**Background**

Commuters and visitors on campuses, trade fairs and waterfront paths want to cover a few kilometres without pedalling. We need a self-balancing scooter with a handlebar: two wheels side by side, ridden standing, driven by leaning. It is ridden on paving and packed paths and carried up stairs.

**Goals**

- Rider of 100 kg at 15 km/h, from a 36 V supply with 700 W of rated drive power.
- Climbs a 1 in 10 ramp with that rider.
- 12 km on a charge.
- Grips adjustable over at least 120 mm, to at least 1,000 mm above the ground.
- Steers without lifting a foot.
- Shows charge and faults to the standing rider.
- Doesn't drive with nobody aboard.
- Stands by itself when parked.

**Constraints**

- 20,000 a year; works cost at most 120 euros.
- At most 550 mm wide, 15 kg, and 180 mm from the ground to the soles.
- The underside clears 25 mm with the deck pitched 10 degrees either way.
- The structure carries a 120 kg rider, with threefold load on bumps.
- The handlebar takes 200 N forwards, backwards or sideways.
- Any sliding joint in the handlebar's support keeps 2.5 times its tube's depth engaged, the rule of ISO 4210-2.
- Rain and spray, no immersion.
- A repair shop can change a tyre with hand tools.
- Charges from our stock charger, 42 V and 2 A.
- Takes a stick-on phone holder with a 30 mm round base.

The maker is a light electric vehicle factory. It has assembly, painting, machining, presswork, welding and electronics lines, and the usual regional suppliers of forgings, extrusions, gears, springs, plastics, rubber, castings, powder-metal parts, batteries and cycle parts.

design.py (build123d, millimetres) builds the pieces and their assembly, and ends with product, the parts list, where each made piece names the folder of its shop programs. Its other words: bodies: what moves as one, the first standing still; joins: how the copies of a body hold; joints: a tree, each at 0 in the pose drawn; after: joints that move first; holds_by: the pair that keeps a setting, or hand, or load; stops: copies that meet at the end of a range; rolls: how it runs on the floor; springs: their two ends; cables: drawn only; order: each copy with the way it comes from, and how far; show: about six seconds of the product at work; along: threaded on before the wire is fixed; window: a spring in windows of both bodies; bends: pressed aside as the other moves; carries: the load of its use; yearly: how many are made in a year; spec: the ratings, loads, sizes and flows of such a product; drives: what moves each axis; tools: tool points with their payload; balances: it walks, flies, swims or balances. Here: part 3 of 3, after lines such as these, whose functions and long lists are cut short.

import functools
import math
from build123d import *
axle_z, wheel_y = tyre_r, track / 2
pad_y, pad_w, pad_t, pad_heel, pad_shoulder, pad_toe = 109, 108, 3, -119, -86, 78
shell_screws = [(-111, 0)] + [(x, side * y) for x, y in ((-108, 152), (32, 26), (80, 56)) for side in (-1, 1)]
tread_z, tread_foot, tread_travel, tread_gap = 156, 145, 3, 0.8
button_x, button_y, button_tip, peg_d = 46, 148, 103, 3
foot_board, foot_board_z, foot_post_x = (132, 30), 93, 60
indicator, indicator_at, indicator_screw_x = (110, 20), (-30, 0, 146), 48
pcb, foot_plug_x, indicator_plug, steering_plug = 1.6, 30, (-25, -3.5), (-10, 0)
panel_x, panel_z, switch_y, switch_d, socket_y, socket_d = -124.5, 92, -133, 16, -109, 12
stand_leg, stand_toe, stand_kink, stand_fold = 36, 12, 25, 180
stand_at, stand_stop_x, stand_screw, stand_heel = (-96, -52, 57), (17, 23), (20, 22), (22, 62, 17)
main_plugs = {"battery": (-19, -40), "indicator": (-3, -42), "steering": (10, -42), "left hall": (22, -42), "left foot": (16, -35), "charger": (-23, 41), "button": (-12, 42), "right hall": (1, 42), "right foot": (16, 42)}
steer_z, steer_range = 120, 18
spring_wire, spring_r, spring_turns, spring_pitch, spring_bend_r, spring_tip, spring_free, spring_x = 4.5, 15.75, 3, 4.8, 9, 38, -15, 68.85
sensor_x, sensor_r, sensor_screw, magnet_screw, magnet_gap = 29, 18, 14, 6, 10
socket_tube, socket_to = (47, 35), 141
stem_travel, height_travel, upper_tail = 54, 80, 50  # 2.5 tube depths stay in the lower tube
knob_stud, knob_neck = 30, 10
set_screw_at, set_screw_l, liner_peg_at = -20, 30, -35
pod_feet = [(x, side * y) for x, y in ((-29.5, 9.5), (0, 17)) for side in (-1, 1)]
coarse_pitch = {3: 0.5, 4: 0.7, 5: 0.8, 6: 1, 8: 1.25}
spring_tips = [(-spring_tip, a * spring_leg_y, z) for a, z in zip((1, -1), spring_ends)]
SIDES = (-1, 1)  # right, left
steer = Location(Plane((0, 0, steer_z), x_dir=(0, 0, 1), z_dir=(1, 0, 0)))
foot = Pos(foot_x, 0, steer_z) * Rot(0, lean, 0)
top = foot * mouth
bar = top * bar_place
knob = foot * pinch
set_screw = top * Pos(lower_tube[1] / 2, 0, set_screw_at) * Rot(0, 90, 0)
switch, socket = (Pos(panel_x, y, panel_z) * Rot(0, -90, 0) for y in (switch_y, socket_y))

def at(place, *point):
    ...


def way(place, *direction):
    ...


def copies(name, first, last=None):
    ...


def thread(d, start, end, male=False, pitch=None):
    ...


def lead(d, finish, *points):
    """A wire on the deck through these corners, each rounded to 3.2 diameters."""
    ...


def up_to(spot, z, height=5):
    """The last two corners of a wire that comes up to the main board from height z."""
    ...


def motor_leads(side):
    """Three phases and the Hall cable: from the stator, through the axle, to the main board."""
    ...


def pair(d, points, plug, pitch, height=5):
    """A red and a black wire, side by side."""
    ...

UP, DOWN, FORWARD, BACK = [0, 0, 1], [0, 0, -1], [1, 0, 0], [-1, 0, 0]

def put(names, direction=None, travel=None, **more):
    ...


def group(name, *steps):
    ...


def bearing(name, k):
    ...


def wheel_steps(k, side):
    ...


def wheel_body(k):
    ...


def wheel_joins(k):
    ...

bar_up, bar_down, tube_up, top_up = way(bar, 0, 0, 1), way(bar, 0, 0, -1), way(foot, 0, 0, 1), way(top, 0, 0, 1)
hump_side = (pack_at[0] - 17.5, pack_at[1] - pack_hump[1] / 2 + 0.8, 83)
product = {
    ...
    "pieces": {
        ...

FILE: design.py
        "Power button": {"bought": "sealed momentary push button 16 mm, 48 V 2 A", "finish": "chrome", "grams": 12, "threads": [thread(switch_d, (0, 0, 0), (0, 0, -12), True, 1)]},
        "Button nut": {"bought": "panel nut M16 x 1", "finish": "nickel", "grams": 3, "threads": [thread(switch_d, (0, 0, 0), (0, 0, 3), False, 1)]},
        "Charge socket": {"bought": "panel socket GX12, 48 V 5 A", "finish": "nickel", "grams": 7, "threads": [thread(socket_d, (0, 0, 0), (0, 0, -11), True, 1)]},
        "Socket nut": {"bought": "panel nut M12 x 1", "finish": "nickel", "grams": 2, "threads": [thread(socket_d, (0, 0, 0), (0, 0, 3), False, 1)]},
        "Socket cap": {"bought": "rubber dust cap for GX12", "finish": "black rubber", "material": "rubber EPDM", "grams": 1},
        "Height knob": {"bought": f"star knob 25 with long hub, M6 x {knob_stud} steel stud", "finish": "black plastic", "grams": 16, "threads": [thread(6, (0, 0, 0), (0, 0, -knob_stud), True)]},
        # Every machine screw has a nylon locking patch
        "Set screw": {"bought": f"ISO4026 M8x{set_screw_l}", "finish": "blackened steel"},
        "Clamp bolt": {"bought": "ISO7380 M8x25"},
        "Steering bolt": {"bought": "ISO4762 M8x35"},
        **{name: {"bought": "ISO7045 M4x12"} for name in ("Plate screw", "Bracket screw", "Bottom screw")},
        **{name: {"bought": "ISO7045 M3x8"} for name in ("Board screw", "Magnet screw", "Pedestal screw")},
        "MOSFET screw": {"bought": "ISO7045 M3x6"},
        **{name: {"bought": "TAPPING 2.2x6.5"} for name in ("Sensor screw", "Lid screw")},
        **{name: {"bought": "TAPPING 3.5x13"} for name in ("Shell screw", "Stand screw")},
        "Hall screw": {"bought": "TAPPING 2.9x6.5"},
        "Pod screw": {"bought": "TAPPING 2.9x9.5"},
        "Motor screw": {"bought": "ISO7380 M3x12"},
        "Steering cover screw": {"bought": "ISO7380 M4x10", "finish": "blackened steel"},
        "Bar screw": {"bought": "ISO7380 M5x35", "finish": "blackened steel"},
        "Eye screw": {"bought": "ISO7380 M8x20", "finish": "blackened steel"},
        "Stop screw": {"bought": "ISO7380 M5x10", "finish": "blackened steel"},
    },
    "bodies": {
        "deck": ["Chassis-1"],
        "right wheel": wheel_body(1),
        "left wheel": wheel_body(2),
        "right tread": ["Tread plate-1", "Foot pad-1"],
        "left tread": ["Tread plate-2", "Foot pad-2"],
        "column foot": ["Steering shaft-1", "Limit ring-1", "Driver pin-1", "Spring sleeve-1", "Magnet bracket-1", "Column socket-1", "Steering seal-1", "Eye washer-1", "Eye screw-1", "Stop screw-1",
                        "Steering bearing inner ring-1", "Rear bearing inner ring-1"] + copies("Sensor magnet", 1, 2) + copies("Magnet screw", 1, 2),
        "stand": ["Parking stand-1"],
        "set screw": ["Set screw-1"],
        "stem": ["Lower tube-1", "Screw boss-1", "Liner-1", "Liner-2"],
        "knob": ["Height knob-1"],
        "handlebar": ["Upper tube-1", "Bar clamp-1", "Clamp cap-1", "Crossbar-1", "Grip-1", "Grip-2", "Pod base-1", "Pod lid-1", "Pod disc-1"] + copies("Bar screw", 1, 3) + copies("Pod screw", 1, len(pod_feet)) + copies("Lid screw", 1, 4),
    },
    "joins": wheel_joins(1) + wheel_joins(2)
    + [["Lens-1", "Top shell-1", "glue"], ["Cover gasket-1", "Chassis-1", "glue"], ["Pod disc-1", "Pod lid-1", "glue"], ["Socket cap-1", "Charge socket-1", "press"]]
    + [["Grille cloth-1", "Bottom cover-1", "glue"], ["Nose seal-1", "Steering housing-1", "glue"]]
    + [[name, "Chassis-1", "glue"] for name in copies("Foam strip", 1, 4)]
    + [[name, "Heat plate-1", "press"] for name in copies("Standoff", 1, 4)]  # self-clinching; their knurled heads are left off
    + [[name, "Main board-1", "solder"] for name in copies("MOSFET", 1, 12)]
    + [[name, "Magnet bracket-1", "glue"] for name in copies("Sensor magnet", 1, 2)]
    + [[name, "Chassis-1", "press"] for name in copies("Foot button", 1, 4)]
    + [["Steering bearing inner ring-1", "Steering shaft-1", "press"]]
    + [[name, "Steering housing-1", "press"] for name in ("Steering bearing outer ring-1", "Rear bearing outer ring-1", "Anchor pin-1")]
    + [["Limit ring-1", name, "glue"] for name in ("Steering shaft-1", "Driver pin-1")]  # retaining compound takes up the play of the hardened holes
    + [["Screw boss-1", "Lower tube-1", "weld"]],  # TIG fillet
    # The deck's pitch is its turn on the two wheel hinges, which the controller balances.
    "joints": [
        *[{"name": name, "type": "hinge", "on": "deck", "moves": name, "at": [0, side * wheel_y, axle_z], "axis": [0, 1, 0]} for name, side in zip(("right wheel", "left wheel"), SIDES)],
        *[{"name": name, "type": "slide", "on": "deck", "moves": name, "at": [0, side * pad_y, tread_z], "axis": UP, "range": [-tread_travel, 0], "holds_by": "load"} for name, side in zip(("right tread", "left tread"), SIDES)],
        {"name": "steer", "type": "hinge", "on": "deck", "moves": "column foot", "at": [spring_x, 0, steer_z], "axis": FORWARD, "range": [-steer_range, steer_range]},
        {"name": "stand", "type": "hinge", "on": "deck", "moves": "stand", "at": list(stand_at), "axis": [0, 1, 0], "range": [0, stand_fold], "holds_by": ["Stand pad-1", "Parking stand-1"]},
        # The set screw takes 2 N m and holds its tube with over 450 N. The knob's 1.5 N m draws the collar shut with 1250 N, and it holds with 700 N.
        # One turn frees the tube; turned further, both come right out
        {"name": "knob", "type": "screw", "on": "column foot", "moves": "knob", "at": at(knob, 0, 0, 0), "axis": way(knob, 0, 0, 1), "pitch": coarse_pitch[6], "range": [0, 360]},
        {"name": "stem", "type": "slide", "on": "column foot", "moves": "stem", "at": at(foot, 0, 0, socket_to), "axis": tube_up, "range": [-stem_travel, 0], "after": {"knob": 360}, "holds_by": ["Column socket-1", "Lower tube-1"]},
        {"name": "set screw", "type": "screw", "on": "stem", "moves": "set screw", "at": at(set_screw, 0, 0, 0), "axis": way(set_screw, 0, 0, 1), "pitch": coarse_pitch[8], "range": [0, 360]},
        {"name": "height", "type": "slide", "on": "stem", "moves": "handlebar", "at": at(top, 0, 0, 0), "axis": top_up, "range": [-height_travel, 0], "after": {"set screw": 360}, "holds_by": ["Set screw-1", "Upper tube-1"]},
    ],
    "stops": [
        *[{"joint": "steer", "at": side * steer_range, "between": ["Limit ring-1", "Steering housing-1"]} for side in SIDES],
        *[{"joint": "height", "at": end, "between": ["Upper tube-1", "Set screw-1"]} for end in (-height_travel, 0)],
        *[{"joint": "stand", "at": end, "between": ["Parking stand-1", "Stand block-1"]} for end in (0, stand_fold)],
        *[{"joint": "stem", "at": end, "between": ["Lower tube-1", other]} for end, other in ((-stem_travel, "Column socket-1"), (0, "Stop screw-1"))],
        *[{"joint": name, "at": end, "between": [f"Tread plate-{k}", other]} for k, name in ((1, "right tread"), (2, "left tread")) for end, other in ((-tread_travel, "Chassis-1"), (0, "Top shell-1"))],
    ],
    "bends": [[name, f"Tread plate-{k}"] for k in (1, 2) for name in copies("Foot button", 2 * k - 1, 2 * k) + [f"Foam strip-{k}"]] + [["Stand pad-1", "Parking stand-1"]],
    "springs": [{"copy": "Centring spring-1", "from": ["deck", at(steer, *spring_tips[0])], "to": ["column foot", at(steer, *spring_tips[1])], "window": True}],
    # Direct drive: 350 W at 345 rpm (15 km/h) is 9.7 N m. At 0.7 N m/A and 0.5 ohm the peak takes 20 A and 35.3 V
    "drives": [{"joint": name, "by": [f"Stator core-{k}", f"Back iron-{k}"], "rated": 9.7, "peak": 14, "speed": 2070, "brake": False} for k, name in ((1, "right wheel"), (2, "left wheel"))],
    "tools": [{"on": f"Foot pad-{k}", "at": [0, side * pad_y, tread_z + pad_t], "payload_kg": 50} for k, side in zip((1, 2), SIDES)],
    "balances": True,
    "rolls": {"along": FORWARD, "wheels": [["right wheel", "Tyre-1"], ["left wheel", "Tyre-2"]]},
    "carries": [{"on": ["Foot pad-1", "Foot pad-2"], "newtons": 1180}],
    # Rails: 36 V from the pack by 12 AWG and an XT60 plug, through the main board's 40 A fuse to both bridges, which take 25 A at rated power and 39 A at their peak;
    #   12 V, 0.3 A from its step-down converter for the gate drivers; 5 V, 0.2 A for Hall sensors, infrared gates and buzzer; 3.3 V, 0.1 A for controller, inertial sensor and lamps.
    # Each motor: six MOSFETs, three gate drivers, a shunt that is read both ways, three 16 AWG phase wires on blade tabs (20 A peak), and a five-core Hall cable to three inputs.
    # Foot boards: a four-core cable each, to four analogue inputs, which tell a lit gate, a dark one and a broken core apart; two more read their supply currents. Steering board: three cores, to an analogue input. Indicator board: five cores in six-way plugs, from four outputs.
    # Power button: two wires to the converter's latch, fed through 10k. Charge socket: two wires, 42 V 2 A, through a diode; charging blocks the drives.
    # There is no brake and no stop button: when the gates open, the controller shuts all gate drivers down. When their emitters or cable fail under way, it first slows the rider to a stand and warns him.
    "cables": [
        *motor_leads(-1),
        *motor_leads(1),
        *pair(3.8, [hump_side, (hump_side[0], hump_side[1] - 8, hump_side[2])], "battery", 7.2, 12),
        # These two lie in loops, so that the cover can be laid aside before they are unplugged
        *pair(1.4, [at(switch, 0, 0, -18), at(switch, 0, 0, -30), (-75, switch_y, 70), (5, switch_y, 70), (5, -100, 70)], "button", 2),
        *pair(1.6, [at(socket, 0, 0, -15), at(socket, 0, 0, -24), (-80, -122, 78), (-12, -122, 78), (-12, -86, 78), (-50, -86, 78)], "charger", 2.5),
        *[lead(2.5, "white plastic", (foot_plug_x, side * button_y, foot_board_z - pcb - 5), (foot_plug_x, side * button_y, 75), (foot_plug_x, side * 90 - 70 * (side > 0), 75), *up_to(main_plugs[name], 75))
          for side, name in zip(SIDES, ("right foot", "left foot"))],
        *[lead(1.1, f"{colour} plastic", *[at(steer, steering_plug[0], 2 * k, x) for x in (sensor_x - pcb - 5, 12)], (-10, 2 * k - 4, 96 - 1.5 * k), *up_to((main_plugs["steering"][0] + 2 * k, main_plugs["steering"][1]), 96 - 1.5 * k))
          for k, colour in ((-1, "red"), (0, "white"), (1, "black"))],
        lead(2.4, "grey plastic", *[(indicator_at[0] + indicator_plug[0], indicator_plug[1], z) for z in (indicator_at[2] - 5, 100)], *up_to(main_plugs["indicator"], 100)),
    ],
    "order": [
        *wheel_steps(1, -1),
        *wheel_steps(2, 1),
        group("spindle", put("Steering shaft-1"), put(bearing("Steering", 1), FORWARD, 55)),
        group("centring unit", put("Limit ring-1"), put("Driver pin-1", FORWARD, 35), put("Centring spring-1", BACK, 25)),
        group("steering unit", put("Steering housing-1"), put("@centring unit", DOWN, 75), put("@spindle", FORWARD, 70), put("Anchor pin-1", BACK, 40), put("Spring sleeve-1", BACK, 40), put(bearing("Rear", 1), BACK, 20),
              put("Nose seal-1", in_place="threaded"), put("Steering cover-1", FORWARD, 50), put(copies("Steering cover screw", 1, 4), FORWARD, 55),
              put("Magnet bracket-1", BACK, 15), put(copies("Magnet screw", 1, 2), BACK, 20), put(copies("Sensor magnet", 1, 2), BACK, 15),
              put("Sensor pedestal-1", BACK, 20), put(copies("Pedestal screw", 1, 2), BACK, 25), put("Steering board-1", BACK, 20), put(copies("Sensor screw", 1, 2), BACK, 15)),
        # The transistors are soldered in a comb that sets their tabs to the plate's holes; the plate goes on afterwards
        group("power stage", put("Main board-1"), put(copies("MOSFET", 1, 12), UP, 15)),
        group("controller", put("Heat plate-1"), put(copies("Standoff", 1, 4), UP, 15), put("@power stage", DOWN, 20), put(copies("Board screw", 7, 10), DOWN, 35), put(copies("MOSFET screw", 1, 12), DOWN, 20)),
        group("shell", put("Top shell-1"), put("Lens-1", DOWN, 45)),
        group("stand", put("Stand block-1"), put("Parking stand-1", UP, 60, turn={"at": list(stand_at), "axis": [0, 1, 0], "angle": stand_fold / 2}), put("Stand pad-1", UP, 15)),
        group("tub", put("Bottom cover-1"), put(["Power button-1", "Charge socket-1"], BACK, 25), put(["Button nut-1", "Socket nut-1"], FORWARD, 16), put("Socket cap-1", BACK, 10),
              put("Grille cloth-1", UP, 80), put("@stand", DOWN, 15), put(copies("Stand screw", 1, 2), DOWN, 20)),
        group("foot", put("Column socket-1"), put("Steering seal-1", BACK, 10)),
        group("stem", put("Lower tube-1"), put("Screw boss-1", way(set_screw, 0, 0, 1), 15),
              *[put(f"Liner-{k}", path=[way(top, -a * 2.6, 0, 0), way(top, 0, 0, 58)]) for k, a in zip((1, 2), SIDES)]),
        group("handlebar", put("Upper tube-1"), put("Bar clamp-1", bar_down, 30), put("Crossbar-1", bar_up, 30), put("Clamp cap-1", bar_up, 30), put(copies("Bar screw", 1, 3), bar_up, 45),
              put("Grip-1", [0, -1, 0], 110), put("Grip-2", [0, 1, 0], 110), put("Pod base-1", bar_up, 20), put(copies("Pod screw", 1, len(pod_feet)), bar_up, 25), put("Pod lid-1", bar_up, 15),
              put(copies("Lid screw", 1, 4), bar_down, 12), put("Pod disc-1", bar_up, 10)),
        put("Chassis-1"),
        put(["@wheel 1"], DOWN, 150), put(["@wheel 2"], DOWN, 150), put(copies("Axle clamp", 1, 2), DOWN, 30), put(copies("Clamp bolt", 1, 8), DOWN, 50),
        put("@steering unit", DOWN, 80), put(copies("Steering bolt", 1, 4), DOWN, 55),
        put(copies("Foot button", 1, 4), UP, 50), put(copies("Foam strip", 1, 2), UP, 20), put(copies("Tread plate", 1, 2), UP, 30), put(copies("Foot pad", 1, 2), UP, 20),
        put("Indicator board-1", UP, 25), put(copies("Board screw", 5, 6), UP, 25), put("@shell", UP, 110), put(copies("Shell screw", 1, len(shell_screws)), DOWN, 60),
        put(copies("Foot board", 1, 2), DOWN, 30), put(copies("Board screw", 1, 4), DOWN, 25), put("@controller", DOWN, 60), put(copies("Plate screw", 1, 4), DOWN, 55),
        put(copies("Foam strip", 3, 4), DOWN, 55), put("Battery pack-1", DOWN, 60), put("Battery bracket-1", DOWN, 55), put(copies("Bracket screw", 1, 4), DOWN, 55),
        put("Cover gasket-1", in_place="threaded"), put("@tub", DOWN, 90), put(copies("Bottom screw", 1, 7), DOWN, 65),
        put("@foot", FORWARD, 50), put("Eye washer-1", FORWARD, 15), put("Eye screw-1", FORWARD, 30),
        put("@stem", tube_up, 80), put("Stop screw-1", way(foot, -1, 0, 0), 15), put("Height knob-1", way(knob, 0, 0, 1), 35), put("@handlebar", top_up, 63), put("Set screw-1", way(set_screw, 0, 0, 1), 35),
    ],

    "show": [
        {"move": {"right tread": -tread_travel, "left tread": -tread_travel}, "seconds": 0.4},
        {"light": True, "seconds": 0.3},
        {"move": {"roll": 500}, "seconds": 1.3},
        {"move": {"steer": 16, "roll": 800}, "seconds": 0.9},
        {"move": {"steer": -16, "roll": 1200}, "seconds": 1.2},
        {"move": {"steer": 0, "roll": 1400}, "seconds": 0.8},
        {"move": {"knob": 360, "set screw": 360}, "seconds": 0.4},
        {"move": {"stem": -stem_travel, "height": -height_travel}, "seconds": 0.8},
        {"move": {"stand": stand_fold}, "seconds": 0.4},
    ],
    "spec": {"size": [None, 480, None], "grams": 12300, "volts": 36, "watts": 700, "loads": [{"on": "Crossbar-1", "newtons": 200, "way": BACK, "at": at(bar, 0, 0, 0)}]},
}
